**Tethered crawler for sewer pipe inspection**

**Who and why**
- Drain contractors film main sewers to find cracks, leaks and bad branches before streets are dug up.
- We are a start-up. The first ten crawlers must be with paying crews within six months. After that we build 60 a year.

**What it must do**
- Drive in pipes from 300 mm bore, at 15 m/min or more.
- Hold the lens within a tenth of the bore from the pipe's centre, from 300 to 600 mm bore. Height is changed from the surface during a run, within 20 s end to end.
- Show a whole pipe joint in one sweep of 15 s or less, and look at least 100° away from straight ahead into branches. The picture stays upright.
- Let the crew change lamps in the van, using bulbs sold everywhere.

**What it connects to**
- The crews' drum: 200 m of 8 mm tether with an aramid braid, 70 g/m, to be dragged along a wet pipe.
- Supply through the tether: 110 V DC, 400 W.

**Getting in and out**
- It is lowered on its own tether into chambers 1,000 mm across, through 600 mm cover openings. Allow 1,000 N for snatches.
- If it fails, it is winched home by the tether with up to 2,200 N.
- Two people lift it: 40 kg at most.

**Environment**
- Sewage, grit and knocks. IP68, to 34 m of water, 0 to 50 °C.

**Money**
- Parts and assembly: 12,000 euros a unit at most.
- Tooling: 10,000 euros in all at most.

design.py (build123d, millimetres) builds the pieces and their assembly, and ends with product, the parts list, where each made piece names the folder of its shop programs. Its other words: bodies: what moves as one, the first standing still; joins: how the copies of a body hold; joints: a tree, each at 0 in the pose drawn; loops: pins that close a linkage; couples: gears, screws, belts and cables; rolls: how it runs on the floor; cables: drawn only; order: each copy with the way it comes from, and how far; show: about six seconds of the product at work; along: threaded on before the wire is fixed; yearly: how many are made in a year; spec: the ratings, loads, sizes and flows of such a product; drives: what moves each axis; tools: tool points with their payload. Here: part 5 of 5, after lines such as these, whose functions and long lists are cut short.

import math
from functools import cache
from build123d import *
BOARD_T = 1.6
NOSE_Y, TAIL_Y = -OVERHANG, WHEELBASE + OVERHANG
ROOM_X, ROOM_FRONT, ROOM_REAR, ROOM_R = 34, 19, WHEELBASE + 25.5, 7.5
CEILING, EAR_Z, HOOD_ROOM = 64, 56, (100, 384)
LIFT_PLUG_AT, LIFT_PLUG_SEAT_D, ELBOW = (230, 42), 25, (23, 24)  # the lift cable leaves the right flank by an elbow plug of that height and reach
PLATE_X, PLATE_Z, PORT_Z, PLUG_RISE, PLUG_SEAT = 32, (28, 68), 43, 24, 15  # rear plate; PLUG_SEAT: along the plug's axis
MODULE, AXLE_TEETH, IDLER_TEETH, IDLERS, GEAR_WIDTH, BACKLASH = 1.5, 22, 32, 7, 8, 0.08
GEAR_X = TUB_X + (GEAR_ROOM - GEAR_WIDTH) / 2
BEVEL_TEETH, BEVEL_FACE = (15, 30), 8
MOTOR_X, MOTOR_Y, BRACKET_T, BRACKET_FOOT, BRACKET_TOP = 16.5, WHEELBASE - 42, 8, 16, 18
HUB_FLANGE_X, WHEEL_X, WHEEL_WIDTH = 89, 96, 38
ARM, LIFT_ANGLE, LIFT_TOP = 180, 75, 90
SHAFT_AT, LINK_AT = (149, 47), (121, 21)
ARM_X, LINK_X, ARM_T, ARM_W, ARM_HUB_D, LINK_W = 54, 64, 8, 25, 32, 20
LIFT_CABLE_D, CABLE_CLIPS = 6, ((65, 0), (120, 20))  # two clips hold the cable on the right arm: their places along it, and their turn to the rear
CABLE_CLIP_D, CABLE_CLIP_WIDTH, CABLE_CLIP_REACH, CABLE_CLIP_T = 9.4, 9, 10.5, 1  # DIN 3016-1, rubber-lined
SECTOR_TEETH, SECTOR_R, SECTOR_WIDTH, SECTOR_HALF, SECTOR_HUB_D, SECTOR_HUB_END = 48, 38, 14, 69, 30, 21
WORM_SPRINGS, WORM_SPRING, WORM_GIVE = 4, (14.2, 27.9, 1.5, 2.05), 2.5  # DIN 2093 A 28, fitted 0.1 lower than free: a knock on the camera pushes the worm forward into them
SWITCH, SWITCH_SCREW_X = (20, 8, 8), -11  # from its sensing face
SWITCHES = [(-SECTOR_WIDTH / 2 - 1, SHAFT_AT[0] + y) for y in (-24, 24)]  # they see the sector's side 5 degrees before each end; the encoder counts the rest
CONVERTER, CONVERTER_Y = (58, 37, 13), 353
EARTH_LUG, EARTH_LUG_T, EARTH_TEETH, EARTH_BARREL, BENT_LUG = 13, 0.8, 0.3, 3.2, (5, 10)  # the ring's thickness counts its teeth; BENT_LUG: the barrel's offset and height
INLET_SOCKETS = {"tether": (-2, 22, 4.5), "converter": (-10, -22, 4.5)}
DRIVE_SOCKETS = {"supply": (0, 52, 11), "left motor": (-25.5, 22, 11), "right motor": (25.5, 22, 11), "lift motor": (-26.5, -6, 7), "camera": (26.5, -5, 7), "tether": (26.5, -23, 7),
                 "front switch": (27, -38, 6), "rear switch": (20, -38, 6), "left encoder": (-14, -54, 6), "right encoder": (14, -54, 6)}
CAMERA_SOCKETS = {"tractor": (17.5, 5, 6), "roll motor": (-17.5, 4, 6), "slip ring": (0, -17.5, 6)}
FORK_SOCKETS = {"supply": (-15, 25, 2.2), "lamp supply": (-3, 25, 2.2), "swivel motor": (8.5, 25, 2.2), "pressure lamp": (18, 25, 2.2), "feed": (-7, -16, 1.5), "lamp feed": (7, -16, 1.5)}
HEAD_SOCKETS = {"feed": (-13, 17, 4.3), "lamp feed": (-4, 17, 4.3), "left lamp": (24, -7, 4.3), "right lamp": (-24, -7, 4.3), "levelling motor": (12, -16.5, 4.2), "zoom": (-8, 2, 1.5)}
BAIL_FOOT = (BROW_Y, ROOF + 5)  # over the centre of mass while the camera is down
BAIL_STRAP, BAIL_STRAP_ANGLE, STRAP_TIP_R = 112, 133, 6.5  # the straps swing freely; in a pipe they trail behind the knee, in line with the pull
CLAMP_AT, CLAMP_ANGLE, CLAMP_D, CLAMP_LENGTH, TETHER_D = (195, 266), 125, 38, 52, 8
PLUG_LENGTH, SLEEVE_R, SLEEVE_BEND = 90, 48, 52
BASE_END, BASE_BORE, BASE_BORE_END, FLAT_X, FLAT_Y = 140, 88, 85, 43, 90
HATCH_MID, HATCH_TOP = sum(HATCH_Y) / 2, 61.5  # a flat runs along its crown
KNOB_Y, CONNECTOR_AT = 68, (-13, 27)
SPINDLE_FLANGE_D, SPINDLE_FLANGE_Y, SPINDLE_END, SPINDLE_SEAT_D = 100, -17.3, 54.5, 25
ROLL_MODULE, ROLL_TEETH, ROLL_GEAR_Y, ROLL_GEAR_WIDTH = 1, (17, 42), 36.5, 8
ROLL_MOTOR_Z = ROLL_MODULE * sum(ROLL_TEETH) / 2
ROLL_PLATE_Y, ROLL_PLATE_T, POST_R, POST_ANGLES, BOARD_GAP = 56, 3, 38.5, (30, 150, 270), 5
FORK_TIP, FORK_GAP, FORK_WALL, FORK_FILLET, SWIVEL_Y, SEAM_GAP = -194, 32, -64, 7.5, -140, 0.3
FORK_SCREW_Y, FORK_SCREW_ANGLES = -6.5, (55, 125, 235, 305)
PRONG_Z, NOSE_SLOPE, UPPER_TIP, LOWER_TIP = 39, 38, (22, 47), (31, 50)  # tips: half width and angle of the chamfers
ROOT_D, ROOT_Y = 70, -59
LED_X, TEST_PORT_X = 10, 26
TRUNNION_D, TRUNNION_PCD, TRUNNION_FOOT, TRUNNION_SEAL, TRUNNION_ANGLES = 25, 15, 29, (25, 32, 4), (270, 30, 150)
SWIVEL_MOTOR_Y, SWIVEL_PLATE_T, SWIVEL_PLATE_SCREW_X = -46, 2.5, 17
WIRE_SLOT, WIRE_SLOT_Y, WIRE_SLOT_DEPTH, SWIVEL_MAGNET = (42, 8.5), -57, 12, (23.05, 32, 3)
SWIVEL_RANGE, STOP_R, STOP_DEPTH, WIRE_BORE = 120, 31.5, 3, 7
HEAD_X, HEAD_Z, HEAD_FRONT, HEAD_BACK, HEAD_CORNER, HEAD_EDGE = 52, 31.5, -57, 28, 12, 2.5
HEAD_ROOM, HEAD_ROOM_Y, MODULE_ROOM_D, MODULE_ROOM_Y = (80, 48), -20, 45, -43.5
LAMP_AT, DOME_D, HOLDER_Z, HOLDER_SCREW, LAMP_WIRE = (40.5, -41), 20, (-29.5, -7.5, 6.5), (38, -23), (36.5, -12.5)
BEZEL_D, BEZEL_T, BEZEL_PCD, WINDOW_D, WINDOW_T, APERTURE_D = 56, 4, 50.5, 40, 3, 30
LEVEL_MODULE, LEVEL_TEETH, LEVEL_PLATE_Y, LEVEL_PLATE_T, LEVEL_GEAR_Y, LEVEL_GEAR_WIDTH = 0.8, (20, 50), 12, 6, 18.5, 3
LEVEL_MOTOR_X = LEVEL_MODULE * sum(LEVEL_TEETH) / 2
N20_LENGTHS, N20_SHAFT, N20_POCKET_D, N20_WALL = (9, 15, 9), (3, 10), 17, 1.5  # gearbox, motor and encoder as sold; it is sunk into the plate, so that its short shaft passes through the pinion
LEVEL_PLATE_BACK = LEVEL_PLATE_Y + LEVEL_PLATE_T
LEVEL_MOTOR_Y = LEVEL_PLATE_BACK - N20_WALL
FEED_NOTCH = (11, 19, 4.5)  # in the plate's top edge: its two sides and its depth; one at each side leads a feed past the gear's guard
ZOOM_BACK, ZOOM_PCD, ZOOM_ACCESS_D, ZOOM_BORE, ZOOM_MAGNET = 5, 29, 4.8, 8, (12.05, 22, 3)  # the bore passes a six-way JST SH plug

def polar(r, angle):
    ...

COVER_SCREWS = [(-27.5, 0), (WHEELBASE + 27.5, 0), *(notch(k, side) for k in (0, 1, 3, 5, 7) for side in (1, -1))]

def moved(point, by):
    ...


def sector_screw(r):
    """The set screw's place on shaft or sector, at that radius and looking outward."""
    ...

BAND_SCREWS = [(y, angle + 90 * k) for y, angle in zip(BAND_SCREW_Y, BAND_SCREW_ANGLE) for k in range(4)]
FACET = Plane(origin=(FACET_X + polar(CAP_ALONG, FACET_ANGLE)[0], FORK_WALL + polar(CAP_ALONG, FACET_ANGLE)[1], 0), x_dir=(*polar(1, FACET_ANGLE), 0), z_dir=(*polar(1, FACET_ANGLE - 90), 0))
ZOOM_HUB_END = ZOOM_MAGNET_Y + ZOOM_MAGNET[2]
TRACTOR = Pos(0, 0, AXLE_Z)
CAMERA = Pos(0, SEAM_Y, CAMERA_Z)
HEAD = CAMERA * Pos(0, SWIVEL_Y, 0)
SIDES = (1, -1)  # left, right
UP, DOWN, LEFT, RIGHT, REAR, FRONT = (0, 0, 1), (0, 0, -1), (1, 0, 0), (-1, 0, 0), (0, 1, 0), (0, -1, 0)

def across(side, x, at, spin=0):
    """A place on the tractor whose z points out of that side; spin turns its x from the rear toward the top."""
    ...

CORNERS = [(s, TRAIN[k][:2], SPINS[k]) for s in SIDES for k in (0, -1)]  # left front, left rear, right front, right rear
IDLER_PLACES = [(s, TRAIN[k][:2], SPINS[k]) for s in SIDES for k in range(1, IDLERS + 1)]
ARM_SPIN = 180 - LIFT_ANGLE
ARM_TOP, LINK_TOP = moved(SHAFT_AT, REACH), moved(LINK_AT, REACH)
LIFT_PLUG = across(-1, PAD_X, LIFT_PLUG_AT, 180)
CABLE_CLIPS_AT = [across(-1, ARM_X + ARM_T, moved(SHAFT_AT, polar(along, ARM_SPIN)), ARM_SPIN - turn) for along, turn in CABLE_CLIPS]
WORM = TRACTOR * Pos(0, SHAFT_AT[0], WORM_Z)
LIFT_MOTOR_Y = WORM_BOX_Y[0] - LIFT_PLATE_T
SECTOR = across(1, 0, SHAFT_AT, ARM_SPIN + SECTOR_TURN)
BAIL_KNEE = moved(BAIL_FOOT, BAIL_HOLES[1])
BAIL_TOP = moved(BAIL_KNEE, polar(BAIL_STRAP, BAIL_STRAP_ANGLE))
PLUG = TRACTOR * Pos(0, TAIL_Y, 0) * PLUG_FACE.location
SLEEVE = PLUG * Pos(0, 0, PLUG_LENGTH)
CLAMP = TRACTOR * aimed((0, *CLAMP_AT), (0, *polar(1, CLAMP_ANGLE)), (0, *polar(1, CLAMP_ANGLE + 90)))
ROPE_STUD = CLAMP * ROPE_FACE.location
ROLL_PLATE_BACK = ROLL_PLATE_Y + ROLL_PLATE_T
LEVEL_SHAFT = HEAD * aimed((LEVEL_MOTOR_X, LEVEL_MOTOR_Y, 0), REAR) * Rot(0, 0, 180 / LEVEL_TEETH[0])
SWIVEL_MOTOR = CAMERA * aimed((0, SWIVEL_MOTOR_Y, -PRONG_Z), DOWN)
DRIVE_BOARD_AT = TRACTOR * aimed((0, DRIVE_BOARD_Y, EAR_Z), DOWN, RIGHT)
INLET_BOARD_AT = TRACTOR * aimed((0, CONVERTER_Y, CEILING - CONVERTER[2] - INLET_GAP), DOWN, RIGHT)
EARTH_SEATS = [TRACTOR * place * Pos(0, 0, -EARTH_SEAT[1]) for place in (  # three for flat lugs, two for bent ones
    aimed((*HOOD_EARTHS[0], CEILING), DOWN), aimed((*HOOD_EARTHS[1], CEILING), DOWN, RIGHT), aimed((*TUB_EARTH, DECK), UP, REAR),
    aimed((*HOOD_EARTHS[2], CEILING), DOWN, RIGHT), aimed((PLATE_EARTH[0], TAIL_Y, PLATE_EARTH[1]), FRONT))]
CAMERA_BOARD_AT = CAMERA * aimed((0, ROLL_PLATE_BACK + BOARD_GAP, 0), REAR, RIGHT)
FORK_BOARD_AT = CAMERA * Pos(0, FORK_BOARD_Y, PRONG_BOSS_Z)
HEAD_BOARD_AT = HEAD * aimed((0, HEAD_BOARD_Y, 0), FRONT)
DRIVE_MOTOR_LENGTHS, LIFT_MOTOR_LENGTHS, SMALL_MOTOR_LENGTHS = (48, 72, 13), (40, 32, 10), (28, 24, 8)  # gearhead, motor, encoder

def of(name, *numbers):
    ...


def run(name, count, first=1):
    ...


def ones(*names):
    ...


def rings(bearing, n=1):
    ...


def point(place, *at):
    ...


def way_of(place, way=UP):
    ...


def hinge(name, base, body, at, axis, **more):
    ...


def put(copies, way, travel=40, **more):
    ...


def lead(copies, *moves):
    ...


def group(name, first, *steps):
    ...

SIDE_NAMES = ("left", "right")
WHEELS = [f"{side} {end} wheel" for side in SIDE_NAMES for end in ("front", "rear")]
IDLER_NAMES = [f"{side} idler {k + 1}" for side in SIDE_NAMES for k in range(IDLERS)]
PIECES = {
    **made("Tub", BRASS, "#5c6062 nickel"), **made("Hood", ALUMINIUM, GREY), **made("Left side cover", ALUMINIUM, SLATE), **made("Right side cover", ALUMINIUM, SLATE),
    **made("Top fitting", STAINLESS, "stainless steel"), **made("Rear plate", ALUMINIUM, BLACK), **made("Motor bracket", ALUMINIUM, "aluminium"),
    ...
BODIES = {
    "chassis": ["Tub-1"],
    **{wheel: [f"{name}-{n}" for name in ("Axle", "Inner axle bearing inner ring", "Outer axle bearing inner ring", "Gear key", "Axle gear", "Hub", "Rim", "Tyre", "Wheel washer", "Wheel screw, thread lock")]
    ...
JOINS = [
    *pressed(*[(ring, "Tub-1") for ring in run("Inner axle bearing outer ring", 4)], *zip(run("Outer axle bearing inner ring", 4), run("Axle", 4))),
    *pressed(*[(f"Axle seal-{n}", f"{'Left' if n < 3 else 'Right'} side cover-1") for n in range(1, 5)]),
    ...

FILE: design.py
JOINTS = [
    *[hinge(wheel, "chassis", wheel, point(across(s, WHEEL_X, at)), LEFT) for wheel, (s, at, spin) in zip(WHEELS, CORNERS)],
    *[hinge(name, "chassis", name, point(across(s, GEAR_X, at)), LEFT) for name, (s, at, spin) in zip(IDLER_NAMES, IDLER_PLACES)],
    *[hinge(f"{side} motor", "chassis", f"{side} motor", point(TRACTOR, s * MOTOR_X, MOTOR_Y, 0), REAR) for side, s in zip(SIDE_NAMES, SIDES)],
    hinge("lift", "chassis", "arms", point(TRACTOR, 0, *SHAFT_AT), RIGHT, range=[-LIFT_ANGLE, LIFT_TOP - LIFT_ANGLE]),  # the sector's heels stop it just beyond
    hinge("worm", "chassis", "worm", point(WORM), REAR),
    hinge("upper pivot", "arms", "camera base", point(TRACTOR, 0, *ARM_TOP), RIGHT),
    *[hinge(f"{side} link", "chassis", f"{side} link", point(across(s, LINK_X + ARM_T / 2, LINK_AT)), RIGHT) for side, s in zip(SIDE_NAMES, SIDES)],
    hinge("camera roll", "camera base", "fork", point(CAMERA), REAR),
    hinge("roll motor", "camera base", "roll motor", point(CAMERA, 0, ROLL_PLATE_Y, ROLL_MOTOR_Z), REAR),
    hinge("swivel", "fork", "head", point(HEAD), UP, range=[-SWIVEL_RANGE, SWIVEL_RANGE]),  # the pin stops it just beyond; a magnet on the trunnion, behind the clutch, tells its angle
    hinge("swivel motor", "fork", "swivel motor", point(SWIVEL_MOTOR), UP),
    hinge("picture levelling", "head", "zoom module", point(HEAD), REAR, range=[-180, 180]),  # a magnet on the hub tells its angle, also after a power cut; the controller turns it back before the lead winds up
    hinge("levelling motor", "head", "levelling motor", point(HEAD, LEVEL_MOTOR_X, LEVEL_PLATE_Y, 0), REAR),
    hinge("bail foot", "chassis", "bail link", point(TRACTOR, 0, *BAIL_FOOT), LEFT, slack=True),
    hinge("bail knee", "bail link", "bail straps", point(TRACTOR, 0, *BAIL_KNEE), LEFT, slack=True),
    hinge("bail top", "bail straps", "tether clamp", point(TRACTOR, 0, *BAIL_TOP), LEFT, slack=True),
]


def couple(follows, drive, ratio, follower, driver):
    return {"follows": follows, "drive": drive, "ratio": ratio, "between": [follower, driver]}


def train_couples(k):
    """From the rear axle of one side to its motor, and gear by gear to its front axle."""
    chain = [(WHEELS[2 * k + 1], f"Axle gear-{2 * k + 2}", AXLE_TEETH), *[(IDLER_NAMES[n - 1], f"Idler gear-{n}", IDLER_TEETH) for n in range(IDLERS * (k + 1), IDLERS * k, -1)], (WHEELS[2 * k], f"Axle gear-{2 * k + 1}", AXLE_TEETH)]
    return [couple(f"{SIDE_NAMES[k]} motor", chain[0][0], SIDES[k] * BEVEL_TEETH[1] / BEVEL_TEETH[0], f"Bevel pinion-{k + 1}", f"Bevel gear-{k + 1}"),
            *[couple(b[0], a[0], -a[2] / b[2], b[1], a[1]) for a, b in zip(chain, chain[1:])]]


COUPLES = [
    *train_couples(0), *train_couples(1),
    couple("worm", "lift", SECTOR_TEETH, "Worm-1", "Worm sector-1"),
    couple("roll motor", "camera roll", -ROLL_TEETH[1] / ROLL_TEETH[0], "Roll pinion-1", "Roll gear-1"),
    {"follows": "swivel motor", "drive": "swivel", "between": ["Motor pulley-1", "Swivel pulley-1"], "belt": "Swivel belt-1"},
    couple("levelling motor", "picture levelling", -LEVEL_TEETH[1] / LEVEL_TEETH[0], "Levelling pinion-1", "Levelling gear-1"),
]


def axle_steps(n):
    """Bearings, axle and gear of one corner."""
    s, at, spin = CORNERS[n - 1]
    out, lifted = (s, 0, 0), (0, *polar(3.2, spin))
    key, bevel = ([], []) if n % 2 else ([put(of("Bevel key", n // 2), REAR, 15)], [put(of("Bevel gear", n // 2), UP, 70)])
    return [put(rings("Inner axle bearing", n), out, 50), *bevel, group(f"axle {n}", f"Axle-{n}", put(rings("Outer axle bearing", n), out, 75), *key), put(f"@axle {n}", out, 60), put(of("Axle circlip", n), out, 65),
            lead(of("Gear key", n), lifted, (s * 65, 0, 0)), put(of("Axle gear", n), out, 60)]


def side_steps(k):
    """One side's gear train and cover."""
    out, cover, numbers = (SIDES[k], 0, 0), f"{SIDE_NAMES[k].title()} side cover-1", range(IDLERS * k + 1, IDLERS * k + IDLERS + 1)
    idlers = [step for n in numbers for step in (group(f"idler {n}", f"Idler gear-{n}", put(of("Idler bush", n), out, 15)), put(f"@idler {n}", out, 20))]
    return [*axle_steps(2 * k + 1), *axle_steps(2 * k + 2), put(of("Idler pin", *numbers) + run("Side cover dowel", 2, 2 * k + 1), out, 25), *idlers,
            group(f"cover {k}", cover, put(of("Side cover seal", k + 1), (-SIDES[k], 0, 0), 10)), put(f"@cover {k}", out, 65),
            put(run("Side cover screw", len(COVER_SCREWS), len(COVER_SCREWS) * k + 1), out, 25), put(run("Axle seal", 2, 2 * k + 1), out, 50)]


def lift_steps(k):
    """Levelling link of one side, onto chassis and camera."""
    n, out, back = k + 1, (SIDES[k], 0, 0), (-SIDES[k], 0, 0)
    return [group(f"link {n}", f"Levelling link-{n}", put(of("Pivot bush", n + 2, n + 4), back, 15), put(of("Link screw", n), out, 15)), put(of("Link spacer", n), out, 30), put(f"@link {n}", out, 30),
            put(of("Pivot screw", n + 2) + of("Long pivot screw", n), out, 50)]


def arm_steps(k):
    n, out, back = k + 1, (SIDES[k], 0, 0), (-SIDES[k], 0, 0)
    return [put(of("Lift thrust washer", n), out, 20), group(f"arm {n}", f"Lift arm-{n}", put(of("Pivot bush", n), back, 15)), put(f"@arm {n}", out, 30), put(of("Arm washer", n), out, 15), put(of("Arm screw, thread lock", n), out, 20)]


def wheel_steps(n):
    out = (CORNERS[n - 1][0], 0, 0)
    return [group(f"wheel {n}", f"Rim-{n}", put(of("Tyre", n), out, 45), put(of("Hub", n), (-out[0], 0, 0), 20), put(run("Rim screw", 4, 4 * n - 3), out, 50)),
            put(f"@wheel {n}", out, 50), put(of("Wheel washer", n), out, 40), put(of("Wheel screw, thread lock", n), out, 50)]


def lamp_steps(n):
    holder = f"{SIDE_NAMES[n - 1].title()} lamp holder-1"
    return [group(f"lamp {n}", holder, *[put(of(name, n), UP, 35) for name in ("Lamp cup", "Lamp socket", "Dome seal", "Halogen bulb", "Lamp dome")], put(of("Lamp holder seal", n), REAR, 10)),
            put(f"@lamp {n}", FRONT, 45), put(of("Lamp holder screw", n), FRONT, 45)]


def radial_steps(name, angles):
    return [put(of(name, n), (polar(1, angle)[0], 0, polar(1, angle)[1]), 15) for n, angle in enumerate(angles, 1)]


def pin_steps(n):
    return [put(of("Bail pin", n), RIGHT, 25), put(of("Bail clip", n), (0, *polar(1, BAIL_STRAP_ANGLE - 90)), 12)]


HEAD_STEPS = group(
    "head", "Head shell-1", put("Lens guide bush-1", FRONT, 20), put("Window seal-1", FRONT, 15), put("Lens window-1", FRONT, 15), put("Bezel-1", FRONT, 15), put(run("Bezel screw", 4), FRONT, 15),
    *lamp_steps(1), *lamp_steps(2),
    group("levelling unit", "Levelling plate-1", put(rings("Zoom bearing"), FRONT, 15), put("Zoom hub-1", FRONT, 25), put("Levelling gear-1", REAR, 15), put("Zoom magnet-1", REAR, 15),
          put(ones("Levelling motor", "Levelling motor shaft"), FRONT, 25), put(run("Levelling motor screw", 2), REAR, 20), put("Levelling pinion-1", REAR, 15), put("Pinion set screw-1", way_of(LEVEL_SHAFT, LEFT), 15),
          put("Zoom module-1", FRONT, 30), put(run("Zoom hub screw", 2), REAR, 30), put("Hub liner-1", REAR, 25), put("Gear guard-1", REAR, 15), put(run("Gear guard screw", 2), REAR, 20)),
    put("@levelling unit", REAR, 85), put(run("Levelling plate screw", 4), REAR, 30), put("Head back seal-1", REAR, 10),
    group("head back", "Head back-1", put("Head board-1", FRONT, 20), put(run("Head board screw", 4), FRONT, 20)), put("@head back", REAR, 20), put(run("Head back screw, thread lock", 4), REAR, 25),
    put("Trunnion O-ring-1", UP, 10), put("Trunnion O-ring-2", DOWN, 10))

FORK_STEPS = group(
    "fork", "Fork-1", put("Pressure lamp-1", REAR, 70), put("Test plug-1", FRONT, 140), put("Port cap seal-1", way_of(FACET.location), 30), put("Port cap-1", way_of(FACET.location), 30),
    *[put(copies, way, 25) for n, way in ((1, UP), (2, DOWN)) for copies in (of("Trunnion seal", n), rings("Trunnion bearing", n))],
    HEAD_STEPS, put("@head", FRONT, 120), put("Upper trunnion-1", UP, 35), put("Trunnion liner-1", UP, 35), put(run("Upper trunnion screw", 3), UP, 35), put("Swivel magnet-1", UP, 25), put("Swivel stop pin-1", DOWN, 35),
    *[put(copy, DOWN, 35) for copy in ones("Lower trunnion", "Swivel friction disc", "Swivel pulley", "Swivel clutch spring", "Clutch cap")], put(run("Lower trunnion screw", 3), DOWN, 40),
    group("swivel drive", "Swivel motor plate-1", put(ones("Swivel motor", "Swivel motor shaft"), UP, 25), put(run("Swivel motor screw", 3), DOWN, 20), put("Motor pulley-1", DOWN, 20)),
    put("@swivel drive", DOWN, 85), {"put": ["Swivel belt-1"], "in_place": "wound"}, put(run("Swivel plate screw", 2), DOWN, 30),
    put("Lower prong seal-1", DOWN, 25), put("Lower prong cover-1", DOWN, 30), put(run("Lower prong screw", 4), DOWN, 30),
    put("Fork board-1", UP, 25), put(run("Fork board screw", 4), UP, 25))

ROLL_STEPS = group(
    "roll joint", "Roll housing-1", put("Roll seal-1", REAR, 40), put(rings("Roll bearing", 1), REAR, 40), put("Bearing spacer-1", REAR, 30), put("Inner bearing spacer-1", REAR, 30), put(rings("Roll bearing", 2), REAR, 20),
    put("Roll housing circlip-1", REAR, 15), put("Roll spindle-1", FRONT, 60),
    *[put(copy, REAR, 30) for copy in (*ones("Spindle circlip", "Roll friction disc", "Roll gear"), "Roll friction disc-2", *ones("Roll clutch spring", "Roll clutch nut"))],
    group("roll drive", "Roll motor plate-1", put("Roll pinion bush-1", FRONT, 30), put(ones("Roll motor", "Roll motor shaft"), REAR, 30), put(run("Roll motor screw", 3), FRONT, 35), put("Roll key-1", UP, 15),
          put("Roll pinion-1", FRONT, 20), put(ones("Slip ring", "Slip ring rotor"), REAR, 20), put(run("Slip ring screw", 3), REAR, 30), put("Slip ring coupling-1", FRONT, 25)),
    put("@roll drive", REAR, 30), put("Camera board-1", REAR, 65), put(run("Post screw", 3), REAR, 60),
    put("Roll housing seal-1", REAR, 110), put("Spindle seal-1", FRONT, 15))

CAMERA_STEPS = group(
    "camera", "Camera base-1", put("Fill valve-2", UP, 20), put("Lift cable connector-1", REAR, 20),
    *[step for n, out in ((1, LEFT), (2, RIGHT)) for step in (put(of("Cheek", n), out, 20), put(run("Cheek screw", 3, 3 * n - 2), out, 30))],
    put("Neck band-1", FRONT, 30), ROLL_STEPS, put("@roll joint", FRONT, 125), *radial_steps("Band screw", [angle for y, angle in BAND_SCREWS]),
    put("Hatch seal-1", UP, 25), put("Hatch-1", UP, 30), put(run("Hatch screw", 4), UP, 30),
    FORK_STEPS, put("@fork", FRONT, 30), *radial_steps("Fork screw", FORK_SCREW_ANGLES),
    put("Upper prong seal-1", UP, 25), put("Upper prong cover-1", UP, 30), put(run("Upper prong screw", 4), UP, 30))

# The head's two leads lie tucked into its top while it goes between the prongs, and are then drawn up through the trunnion; the slit liners go round them afterwards.
# The slip ring's leads are fed through the fork's slot as the fork goes on. All meet on the fork's board, under the cover that is closed last.
# For service, the hood lifts 150 off the tub on its leads, with arms and camera on it, once the top fitting and the links' lower screws are out.
# Nut, wedge and clamp are threaded onto the tether before its plug is made off, pulled to 2.2 kN to seat the braid, and potted; here they stand without it
ORDER = [
    {"put": ["Tub-1"]}, *side_steps(0), *side_steps(1),
    put(run("Ledge dowel", 4), UP, 70),
    group("wheel drives", "Motor bracket-1", put(run("Pinion bush", 2), REAR, 20), *[put(of("Drive motor", n) + of("Drive motor shaft", n), FRONT, 35) for n in (1, 2)], put(run("Drive motor screw", 8), REAR, 30),
          put(run("Pinion shim", 2), REAR, 30), *[lead(of("Pinion key", n), (-3 * s, 0, 0), (0, 0, 25)) for n, s in enumerate(SIDES, 1)], put(run("Bevel pinion", 2), REAR, 30)),
    lead("@wheel drives", (0, -14, 0), (0, 0, 70)), put(run("Motor bracket screw", 3), UP, 70),
    group("lift drive", "Worm housing-1", group("worm", "Worm-1", put(rings("Front worm bearing"), FRONT, 15), put(rings("Rear worm bearing"), REAR, 15)), put("@worm", FRONT, 80),
          *[put(copy, FRONT, 20) for copy in reversed(run("Worm spring", WORM_SPRINGS))], put("Worm shim-1", FRONT, 20),
          group("lift motor", "Lift motor plate-1", put(ones("Lift motor", "Lift motor shaft"), FRONT, 30), put(run("Lift motor screw", 4), REAR, 25), put("Worm pin-1", UP, 30)), put("@lift motor", FRONT, 25),
          put(run("Lift plate screw", 4), FRONT, 95)),
    put("@lift drive", UP, 70), put(run("Worm housing screw", 4), UP, 70), put("Earth lug-3", UP, 15), put("Earth screw-3", UP, 20), put(run("Hood dowel", 2), UP, 15), put("Hood seal-1", UP, 15),
    group("hood", "Hood-1", put("Lift shaft bush-1", LEFT, 30), put("Lift shaft bush-2", RIGHT, 30), put("Worm sector-1", DOWN, 50), put("Lift shaft-1", LEFT, 130),
          put("Sector key-1", way_of(SECTOR, LEFT), 40, aside={"Worm sector-1": [-26.5, 0, 0]}), put("Sector set screw-1", way_of(SECTOR * sector_screw(0)), 40),
          put("Lift shaft seal-1", LEFT, 25), put("Lift shaft seal-2", RIGHT, 25), put(run("End switch", 2), DOWN, 45), put(run("End switch screw", 2), DOWN, 50),
          put("Thermal pad-1", DOWN, 45), put("Drive board-1", DOWN, 40), put(run("Drive board screw", 4), DOWN, 45), put("Converter-1", DOWN, 45), put("Inlet board-1", DOWN, 30), put(run("Converter screw", 4), DOWN, 50),
          put("Fill valve-1", UP, 15), put("Lift cable elbow connector-1", RIGHT, 25),
          group("rear plate", "Rear plate-1", put("Tether socket-1", way_of(PLUG), 20), put("Rear plate seal-1", FRONT, 10), put("Bent earth lug-2", FRONT, 15), put("Earth screw-5", FRONT, 20)),
          put("@rear plate", REAR, 15), put(run("Rear plate screw", 4), REAR, 45), put(of("Earth lug", 1, 2) + of("Bent earth lug"), DOWN, 45), put(of("Earth screw", 1, 2, 4), DOWN, 50)),
    put("@hood", UP, 40), put(run("Nose screw", 4) + run("Hood screw", 10), UP, 60), put("Top fitting-1", UP, 20), put(run("Top fitting screw", 3), UP, 20), put("Tail eye-1", UP, 20), put(run("Tail eye screw", 2), UP, 40),
    put("Bail lug-1", UP, 40), put(run("Bail lug screw", 2), UP, 50), put("Bail rest-1", UP, 20), put(run("Bail rest screw", 4), UP, 20), put("Bail link-1", UP, 25), *pin_steps(1), *arm_steps(0), *arm_steps(1),
    CAMERA_STEPS, put("@camera", FRONT, 80), put("Pivot screw-1", LEFT, 30), put("Pivot screw-2", RIGHT, 30), *lift_steps(0), *lift_steps(1),
    put(run("Cable clip", 2), RIGHT, 20), put(run("Cable clip screw", 2), RIGHT, 20),
    *[step for n in range(1, 5) for step in wheel_steps(n)],
    put("Bail strap-1", LEFT, 15), put("Bail strap-2", RIGHT, 15), *pin_steps(2),
    group("clamp", "Tether clamp-1",
          group("nut", "Clamp nut-1", put("Clamp bush-1", way_of(CLAMP), 15), group("wedge", "Clamp wedge-1", {"put": ["Tether braid-1"], "in_place": "tied"}), put("@wedge", way_of(CLAMP, DOWN), 30)),
          put("@nut", way_of(CLAMP), 40), put("Clamp set screw-1", way_of(CLAMP, LEFT), 15), {"put": ["Clamp potting-1"], "in_place": "poured"},
          group("strop", "Lowering rope-1", put("Rope eye-1", (0, *polar(-1, BAIL_STRAP_ANGLE)), 15), put("Rope stud-1", way_of(ROPE_STUD, DOWN), 15)), put("@strop", way_of(ROPE_STUD), 20)),
    put("@clamp", UP, 25), *pin_steps(3),
    group("plug", "Tether plug-1", put("Bend sleeve-1", way_of(PLUG), 20)), put("@plug", way_of(PLUG), 25),
]


def cable(d, finish, *runs):
    """runs: a body, a place, and points in that place, each with the direction in which the cable passes it."""
    return {"d": d, "finish": finish, "through": [[body, point(place, *at), way_of(place, way)] for body, place, *stops in runs for at, way in stops]}


def slant(angle):
    return (0, *polar(1, angle))


def twin(lead, apart):
    """The same lead as two cores, side by side."""
    return [{**lead, "through": [[body, [round(v + s * a / 2, 3) for v, a in zip(at, apart)], way] for body, at, way in lead["through"]]} for s in SIDES]


def plugged(body, board_at, socket, way=DOWN):
    """The end of a lead in one of a board's sockets."""
    x, y, height = socket
    return (body, board_at, ((x, y, BOARD_T + height), way))

def crimped(n, way):
    """The end of a lead in the lug under that earth screw; way: 1 out of the lug, -1 into it."""
    flat, bent = ((-EARTH_LUG, 0, EARTH_TEETH + EARTH_BARREL / 2), (-way, 0, 0)), ((-BENT_LUG[0], 0, BENT_LUG[1]), (0, 0, way))
    return ("chassis", EARTH_SEATS[n - 1], flat if n < 4 else bent)


def clipped(place):
    return ("arms", place, *[((s * CABLE_CLIP_WIDTH / 2, CABLE_CLIP_REACH, CABLE_CLIP_D / 2), LEFT) for s in (-1, 1)])


def motor_leads(s, side):
    """Power and encoder lead of one wheel motor, long enough to be plugged in with the hood held over the tub."""
    x, y = s * MOTOR_X, MOTOR_Y - sum(DRIVE_MOTOR_LENGTHS)
    power = [((x, y + 20, 15.5), UP), ((s * 12, y + 40, 26), REAR), ((s * 10, y + 140, 24), REAR), ((s * 20.5, y + 150.5, 24), (s, 0, 0)), ((s * 31, y + 140, 24), FRONT), ((s * 27, y + 106, 29), FRONT)]
    encoder = [((x, y + 7, 14.5), UP), ((s * 5, y + 25, 21.5), REAR), ((s * 4, y + 100, 20), REAR), ((s * 4, y + 108, 28), UP), ((s * 4, y + 100, 36), FRONT), ((s * 9, y + 30, 36), FRONT)]
    return [cable(d, finish, ("chassis", TRACTOR, *stops), plugged("chassis", DRIVE_BOARD_AT, DRIVE_SOCKETS[f"{side} {socket}"]))
            for d, finish, stops, socket in ((3.2, "red plastic", power, "motor"), (2.5, "grey plastic", encoder, "encoder"))]


def switch_lead(k, end, *stops):
    x, y, z = SWITCHES[k][0] - SWITCH[0], SWITCHES[k][1], CEILING - SWITCH[2] / 2
    return twin(cable(1.4, "black plastic", ("chassis", TRACTOR, ((x + 0.5, y, z), RIGHT), ((x - 4, y, z - 4.5), DOWN), *stops), plugged("chassis", DRIVE_BOARD_AT, DRIVE_SOCKETS[f"{end} switch"])), (1.4, 3, 0))


def lamp_lead(s, side):
    """Its bow lets the holder be drawn out of its niche for a new bulb."""
    x, z = s * LAMP_WIRE[0], LAMP_WIRE[1]
    return twin(cable(1.2, "white plastic", ("head", HEAD, ((x, LAMP_AT[1] + 2.3, z), REAR), ((x, HEAD_ROOM_Y, z), REAR), ((x, -4, z + 21), REAR), ((x, LEVEL_PLATE_Y, z), REAR), ((x, LEVEL_PLATE_Y + 5, z), REAR),
                                             ((s * 30, 24, z + 1), (-s * 0.8, 0.5, 0.3))),
                 plugged("head", HEAD_BOARD_AT, HEAD_SOCKETS[f"{side} lamp"])), (1.25, 0, 0))


def coil(centre, radii, levels, start, way):
    """Spare length wound about z, with a point each quarter turn; way: 1 or -1."""
    count = len(levels)
    angles = [start + way * 90 * k for k in range(count)]
    return [((*moved(centre, polar(radii[0] + (radii[1] - radii[0]) * k / (count - 1), angle)), level), (*polar(way, angle + 90), 0)) for k, (angle, level) in enumerate(zip(angles, levels))]


def up_the_slot(socket):
    """The end of a lead from the fork's root to its board."""
    x = FORK_SOCKETS[socket][0]
    return ("fork", CAMERA, ((x, WIRE_SLOT_Y, PRONG_Z - 2), UP)), plugged("fork", FORK_BOARD_AT, FORK_SOCKETS[socket], FRONT)


def rotor_lead(s, socket):
    """One of the slip ring's two; its bow is drawn straight while the fork goes on."""
    x = FORK_SOCKETS[socket][0]
    return cable(2.4, "black plastic", ("fork", CAMERA, ((s * 1.4, ROTOR_Y, 0), FRONT), ((s * 1.4, 25, 0), FRONT), ((x + 3, -10, -16), FRONT), ((x, -26, 8), UP), ((x, -43, 26), slant(170))), *up_the_slot(socket))


def head_lead(s, socket, *stops):
    """From the fork's board through the upper trunnion, and through a notch of the levelling plate past the gear's guard."""
    x, notch_x = s * 1.2, s * sum(FEED_NOTCH[:2]) / 2
    return cable(2, "black plastic", plugged("fork", FORK_BOARD_AT, FORK_SOCKETS[socket], FRONT), ("fork", CAMERA, ((x, SWIVEL_Y + 6.5, PRONG_Z + 14), FRONT), ((x, SWIVEL_Y, PRONG_Z + 7.5), DOWN)),
                 ("head", HEAD, ((x, 0, TRUNNION_FOOT - 1), DOWN), ((s * 7, 2.5, 21.7), (s * 0.9, 0.4, 0)), ((notch_x, LEVEL_PLATE_BACK, 22), REAR), *stops), plugged("head", HEAD_BOARD_AT, HEAD_SOCKETS[socket]))


SLEEVE_END = (0, polar(SLEEVE_R, SLEEVE_BEND)[0] - SLEEVE_R, polar(SLEEVE_R, SLEEVE_BEND)[1])
ROTOR_Y, CONVERTER_FRONT, CONVERTER_Z = SPINDLE_END - 5.5, CONVERTER_Y - CONVERTER[1] / 2, CEILING - CONVERTER[2] / 2
ARMS = across(1, 0, SHAFT_AT, ARM_SPIN)  # x along the arms, y to their front, z to the left

# Rails
#   110 V DC, 3.6 A: from the surface console down the tether; fuse, TVS and series diode on the inlet board. The console's stop button cuts it, and with it every drive.
#   24 V, 15 A of the converter's 16.7: to the drive board, for 2 x 6 A of the wheels at their peak, 0.7 A of the lift and 2 A that go up the lift cable to the camera board.
#     From 26.5 V a chopper on the drive board burns what the wheels feed back at a stop; if the rail stays high, as when the crawler is winched home, the bridges short the motors.
#   12 V, 2 A for the lamps alone (1.67 A): made on the camera board, and dimmed and started softly there through a choke; two ways of the slip ring each for lead and return.
#   12 V, 2 A for the rest (0.8 A, 1.6 A at the bridges' limits): made on the camera board, through two ways of the slip ring to the fork board and on to the head board.
#   3.3 V for controller, encoders and sensors: 1 A from a switching regulator on the drive and the camera board, 0.05 A from a linear one on the fork and the head board.
#   Earth: a core of the tether, bonded to the socket's shell and screwed to the hood; leads of 0.75 mm2 bond the tub and the rear plate to the hood, each lug under its own screw on bare metal.
#     Every robot is tested for 0.1 ohm at most from the earth pin to hood, tub, rear plate and plug. The lift cable's screen takes the earth on to the camera.
# Drivers and inputs
#   wheel motors, 3 A rated and 6 A peak: a DRV8874 each on the drive board, red leads; their encoders: grey leads.
#   lift motor, 0.45 A rated and limited to 0.7 A: DRV8871 on the drive board, one lead with its encoder; the two end switches: inputs of the drive board, a lead each. The worm locks, so there is no brake.
#   roll motor, 0.3 A: DRV8871 on the camera board, one lead with its encoder; the roll's angle is the difference between the gravity sensors of camera board and head board.
#   swivel motor, 0.4 A: DRV8871 on the fork board, one lead with its encoder; that board also reads the trunnion's magnet and lights the pressure lamp.
#   levelling motor, 0.1 A: DRV8871 on the head board, commanded from its gravity sensor and the hub's magnet; zoom module: 12 V, commands and video by one lead.
#   video: a balanced pair from its line driver on the head board through slip ring, lift cable and tether. RS-485: a pair in tether and lift cable, then one wire through the slip ring.
#   Each controller's watchdog halts its motors when commands stop. Pressure sensors sit on the drive and camera boards.
CABLES = [
    # a loop of 615 between plug and clamp, which stays slack with the bail upright
    cable(TETHER_D, "#9fa9a0 rubber", ("chassis", SLEEVE, (SLEEVE_END, slant(90 + SLEEVE_BEND))),
          ("chassis", TRACTOR, ((-60, 585, 158), (-0.75, 0.65, 0.1)), ((-125, 590, 180), (-0.7, -0.6, 0.4)), ((-125, 490, 210), (0.4, -0.9, 0.1)), ((-8, 248, 240), (0.45, -0.9, 0.1))),
          ("tether clamp", CLAMP, ((0, 0, -4), UP), ((0, 0, CLAMP_LENGTH + 8), UP)), ("chassis", TRACTOR, ((0, 134, 368), slant(110)), ((0, 109, 443), slant(106)))),
    cable(3, "red plastic", ("chassis", PLUG, ((2, 0, -10), DOWN)), ("chassis", TRACTOR, ((1.5, TAIL_Y - 7, PORT_Z - 1.5), slant(188))), plugged("chassis", INLET_BOARD_AT, INLET_SOCKETS["tether"], FRONT)),
    cable(2.5, "blue plastic", ("chassis", PLUG, ((-2, 0, -10), DOWN)), ("chassis", TRACTOR, ((-2.5, TAIL_Y - 10, PORT_Z - 3), slant(203)), ((-11, 368, 30), FRONT), ((-10, 320, 25), FRONT), ((-18, 258, 24), FRONT)),
          plugged("chassis", DRIVE_BOARD_AT, DRIVE_SOCKETS["tether"])),
    cable(1.8, "green-yellow plastic", ("chassis", PLUG, ((0, -2.7, -10), DOWN)), ("chassis", TRACTOR, ((-0.5, 388, 46.5), FRONT), ((0.5, 377, 55), UP)), crimped(1, -1)),
    cable(1.8, "green-yellow plastic", crimped(5, 1), ("chassis", TRACTOR, ((1, 380.5, 57.5), (-0.55, -0.3, 0.8))), crimped(2, -1)),
    # long enough to be screwed on with the hood held over the tub
    cable(1.8, "green-yellow plastic", crimped(4, 1), ("chassis", TRACTOR, ((17, 305, 33), FRONT), ((19, 250, 34), FRONT), ((19, 243, 27.5), DOWN), ((19, 250, 21), REAR), ((19, 305, 21), REAR), ((10, 332, 28.5), (-0.6, 0.8, 0))), crimped(3, -1)),
    cable(2.6, "red plastic", plugged("chassis", INLET_BOARD_AT, INLET_SOCKETS["converter"], FRONT), ("chassis", TRACTOR, ((10, CONVERTER_FRONT - 12.3, 48.7), UP), ((10, CONVERTER_FRONT, CONVERTER_Z), REAR))),
    cable(3, "red plastic", ("chassis", TRACTOR, ((-22, CONVERTER_FRONT, CONVERTER_Z), FRONT), ((-22, CONVERTER_FRONT - 11, 46), DOWN), ((-11, 317.7, 29), (0.9, -0.45, 0))), plugged("chassis", DRIVE_BOARD_AT, DRIVE_SOCKETS["supply"])),
    *[lead for s, side in zip(SIDES, SIDE_NAMES) for lead in motor_leads(s, side)],
    *twin(cable(2.4, "grey plastic", ("chassis", WORM, ((10.3, LIFT_MOTOR_Y - sum(LIFT_MOTOR_LENGTHS) + 5, 10.3), (0.7, 0.2, 0.7))),
                ("chassis", TRACTOR, ((26, 40, 10), slant(-70)), ((27, 62, -30), REAR), ((27, 80, -5), slant(70)), ((27, 108, 21), REAR), ((29, 232, 23), REAR)),
          plugged("chassis", DRIVE_BOARD_AT, DRIVE_SOCKETS["lift motor"])), (-1.2, 2.4, 1.2)),
    *switch_lead(0, "front", ((-31.5, 149, 36), REAR), ((-27, 212, 38), REAR)),
    *switch_lead(1, "rear", ((-20, 210, 36), REAR)),
    cable(4, "black plastic", ("chassis", LIFT_PLUG, ((0, 0, -8), DOWN)), ("chassis", TRACTOR, ((-ROOM_X, *LIFT_PLUG_AT), LEFT), ((-7, 230.5, 30), (0.55, 0.4, -0.75)), ((-14.5, 252, 21.5), (-0.7, 0.5, 0.5))),
          plugged("chassis", DRIVE_BOARD_AT, DRIVE_SOCKETS["camera"])),
    # the lift cable: clipped along the right arm, with a bend of 120 past each pivot, too short to reach link or tyre
    cable(LIFT_CABLE_D, "black rubber", ("chassis", LIFT_PLUG, ((ELBOW[1], 0, ELBOW[0]), LEFT)), ("chassis", TRACTOR, ((-72, 157, 43.5), (0.15, -0.8, 0.55))), *[clipped(place) for place in CABLE_CLIPS_AT],
          ("arms", ARMS, ((162, -39, -45), (0.55, -0.1, 0.85))), ("camera base", CAMERA, ((CONNECTOR_AT[0], BASE_END + 24, CONNECTOR_AT[1]), FRONT))),
    # long enough to be plugged in with the roll joint held before the base; the spare coils up under the hatch
    cable(3, "black plastic", ("camera base", CAMERA, ((CONNECTOR_AT[0], BASE_END - 8, CONNECTOR_AT[1]), FRONT), ((-15, 123, 19), slant(260)), *coil((0, HATCH_MID - 2), (13, 13), range(10, -15, -3), 180, 1), ((-17.5, 86, 2), slant(165))),
          plugged("camera base", CAMERA_BOARD_AT, CAMERA_SOCKETS["tractor"])),
    *twin(cable(1.8, "grey plastic", ("camera base", CAMERA, ((4.7, ROLL_PLATE_BACK + sum(SMALL_MOTOR_LENGTHS) - 4, ROLL_MOTOR_Z - 8.3), (0.5, 0, -0.87)), ((17, 96, 4), FRONT)),
          plugged("camera base", CAMERA_BOARD_AT, CAMERA_SOCKETS["roll motor"])), (1.6, 0, 1.2)),
    cable(2.8, "black plastic", ("camera base", CAMERA, ((0, ROLL_PLATE_BACK + 25, 0), REAR), ((0, ROLL_PLATE_BACK + 34, -8.75), DOWN), ((0, ROLL_PLATE_BACK + 25, -17.5), FRONT)),
          plugged("camera base", CAMERA_BOARD_AT, CAMERA_SOCKETS["slip ring"])),
    rotor_lead(-1, "supply"), rotor_lead(1, "lamp supply"), head_lead(-1, "feed"), head_lead(1, "lamp feed", ((8.5, 24.4, 21), (-1, 0, -0.25)), ((2, 24.4, 19), (-1, 0, -0.3))),
    *twin(cable(1.6, "grey plastic", ("fork", CAMERA, ((5, SWIVEL_MOTOR_Y - 4, sum(SMALL_MOTOR_LENGTHS) - PRONG_Z), UP)), *up_the_slot("swivel motor")), (1.7, 0, 0)),
    *twin(cable(0.9, "red plastic", ("fork", CAMERA, ((LED_X, ROOT_Y + 5, 0), (0.8, 0.6, 0)), ((17, -52.5, 7), UP)), *up_the_slot("pressure lamp")), (1.5, 0, 0.6)),
    *[core for s, side in zip(SIDES, SIDE_NAMES) for core in lamp_lead(s, side)],
    *twin(cable(1.2, "grey plastic", ("head", HEAD, ((LEVEL_MOTOR_X, LEVEL_MOTOR_Y - sum(N20_LENGTHS) + 4.5, -7), DOWN), ((34.7, 2, -13.6), REAR), ((34.7, LEVEL_PLATE_Y + 5, -13.6), REAR), ((22, 24.5, -14.5), RIGHT)),
          plugged("head", HEAD_BOARD_AT, HEAD_SOCKETS["levelling motor"])), (1.25, 0, 0)),
    cable(1.6, "black plastic", ("zoom module", HEAD, ((0, ZOOM_BACK, 0), REAR), ((0, ZOOM_HUB_END - 1, 0), REAR)),
          ("head", HEAD_BOARD_AT, ((5.5, 0, 7), LEFT), *coil((0, -2), (11, 12), (7, 7, 7.5, 8, 8.5, 6), -20, -1)), plugged("head", HEAD_BOARD_AT, HEAD_SOCKETS["zoom"], REAR)),
]

product = {
    "name": "Tethered sewer inspection crawler robot",
    "yearly": 60,
    "pieces": PIECES,
    "bodies": BODIES,
    "joins": JOINS,
    "joints": JOINTS,
    "loops": [{"between": [f"{side} link", "camera base"], "at": point(across(s, LINK_X + ARM_T / 2, LINK_TOP)), "axis": list(RIGHT)} for side, s in zip(SIDE_NAMES, SIDES)],
    "couples": COUPLES,
    "rolls": {"along": list(FRONT), "wheels": [[wheel, f"Tyre-{n}"] for n, wheel in enumerate(WHEELS, 1)]},
    # A rear wheel's drive turns the front wheel of its side too. The bridges' current limits set the peaks of wheels and lift, the clutches those of roll and swivel.
    "drives": [
        *[{"joint": f"{side} rear wheel", "by": of("Drive motor", n) + of("Drive motor shaft", n), "rated": 7, "peak": 15, "speed": 255} for n, side in enumerate(SIDE_NAMES, 1)],
        {"joint": "lift", "by": ones("Lift motor", "Lift motor shaft"), "rated": 25, "peak": 40, "speed": 5.8},
        {"joint": "camera roll", "by": ones("Roll motor", "Roll motor shaft"), "rated": 2, "peak": 4, "speed": 30},
        {"joint": "swivel", "by": ones("Swivel motor", "Swivel motor shaft"), "rated": 0.8, "peak": 1.5, "speed": 30},
        {"joint": "picture levelling", "by": ones("Levelling motor", "Levelling motor shaft"), "rated": 0.05, "peak": 0.15, "speed": 60},
    ],
    "tools": [{"on": "Lens window-1", "at": point(HEAD, 0, HEAD_FRONT + BEZEL_T, 0), "payload_kg": 0}],  # it carries nothing but its own camera
    "cables": CABLES,
    "order": ORDER,
    "show": [
        {"light": True, "seconds": 0.3},
        {"move": {"lift": -60, "roll": 150}, "seconds": 1.3},
        {"move": {"lift": 0, "roll": 350}, "seconds": 1.3},
        {"move": {"camera roll": 90, "picture levelling": -90}, "seconds": 0.8},
        {"move": {"swivel": 90}, "seconds": 0.7},
        {"move": {"camera roll": 360, "picture levelling": 0}, "seconds": 1.5},
        {"move": {"swivel": -45}, "seconds": 0.7},
        {"move": {"swivel": 0}, "seconds": 0.4},
    ],
    "spec": {"grams": 30000, "volts": 110, "watts": 400, "ip": 68, "depth_m": 34, "use": "wet, outdoor", "celsius": [0, 50],
             "loads": [{"joint": "lift", "newton_metres": 25}, {"on": "Bail lug-1", "newtons": 1000, "way": list(UP)}, {"on": "Tail eye-1", "newtons": 1000, "way": list(REAR)}, {"on": "Tether socket-1", "newtons": 2200, "way": way_of(PLUG)},
                       {"on": "Bail link-1", "newtons": 2200, "way": list(REAR), "at": point(TRACTOR, 0, *BAIL_KNEE)}],
             "flows": [{"of": "air", "bar": 1, "in": point(CAMERA, 0, KNOB_Y + 3, BASE_BORE / 2 - 1.5), "out": point(HEAD, -30, 0, 0), "bore": 2}]},
}
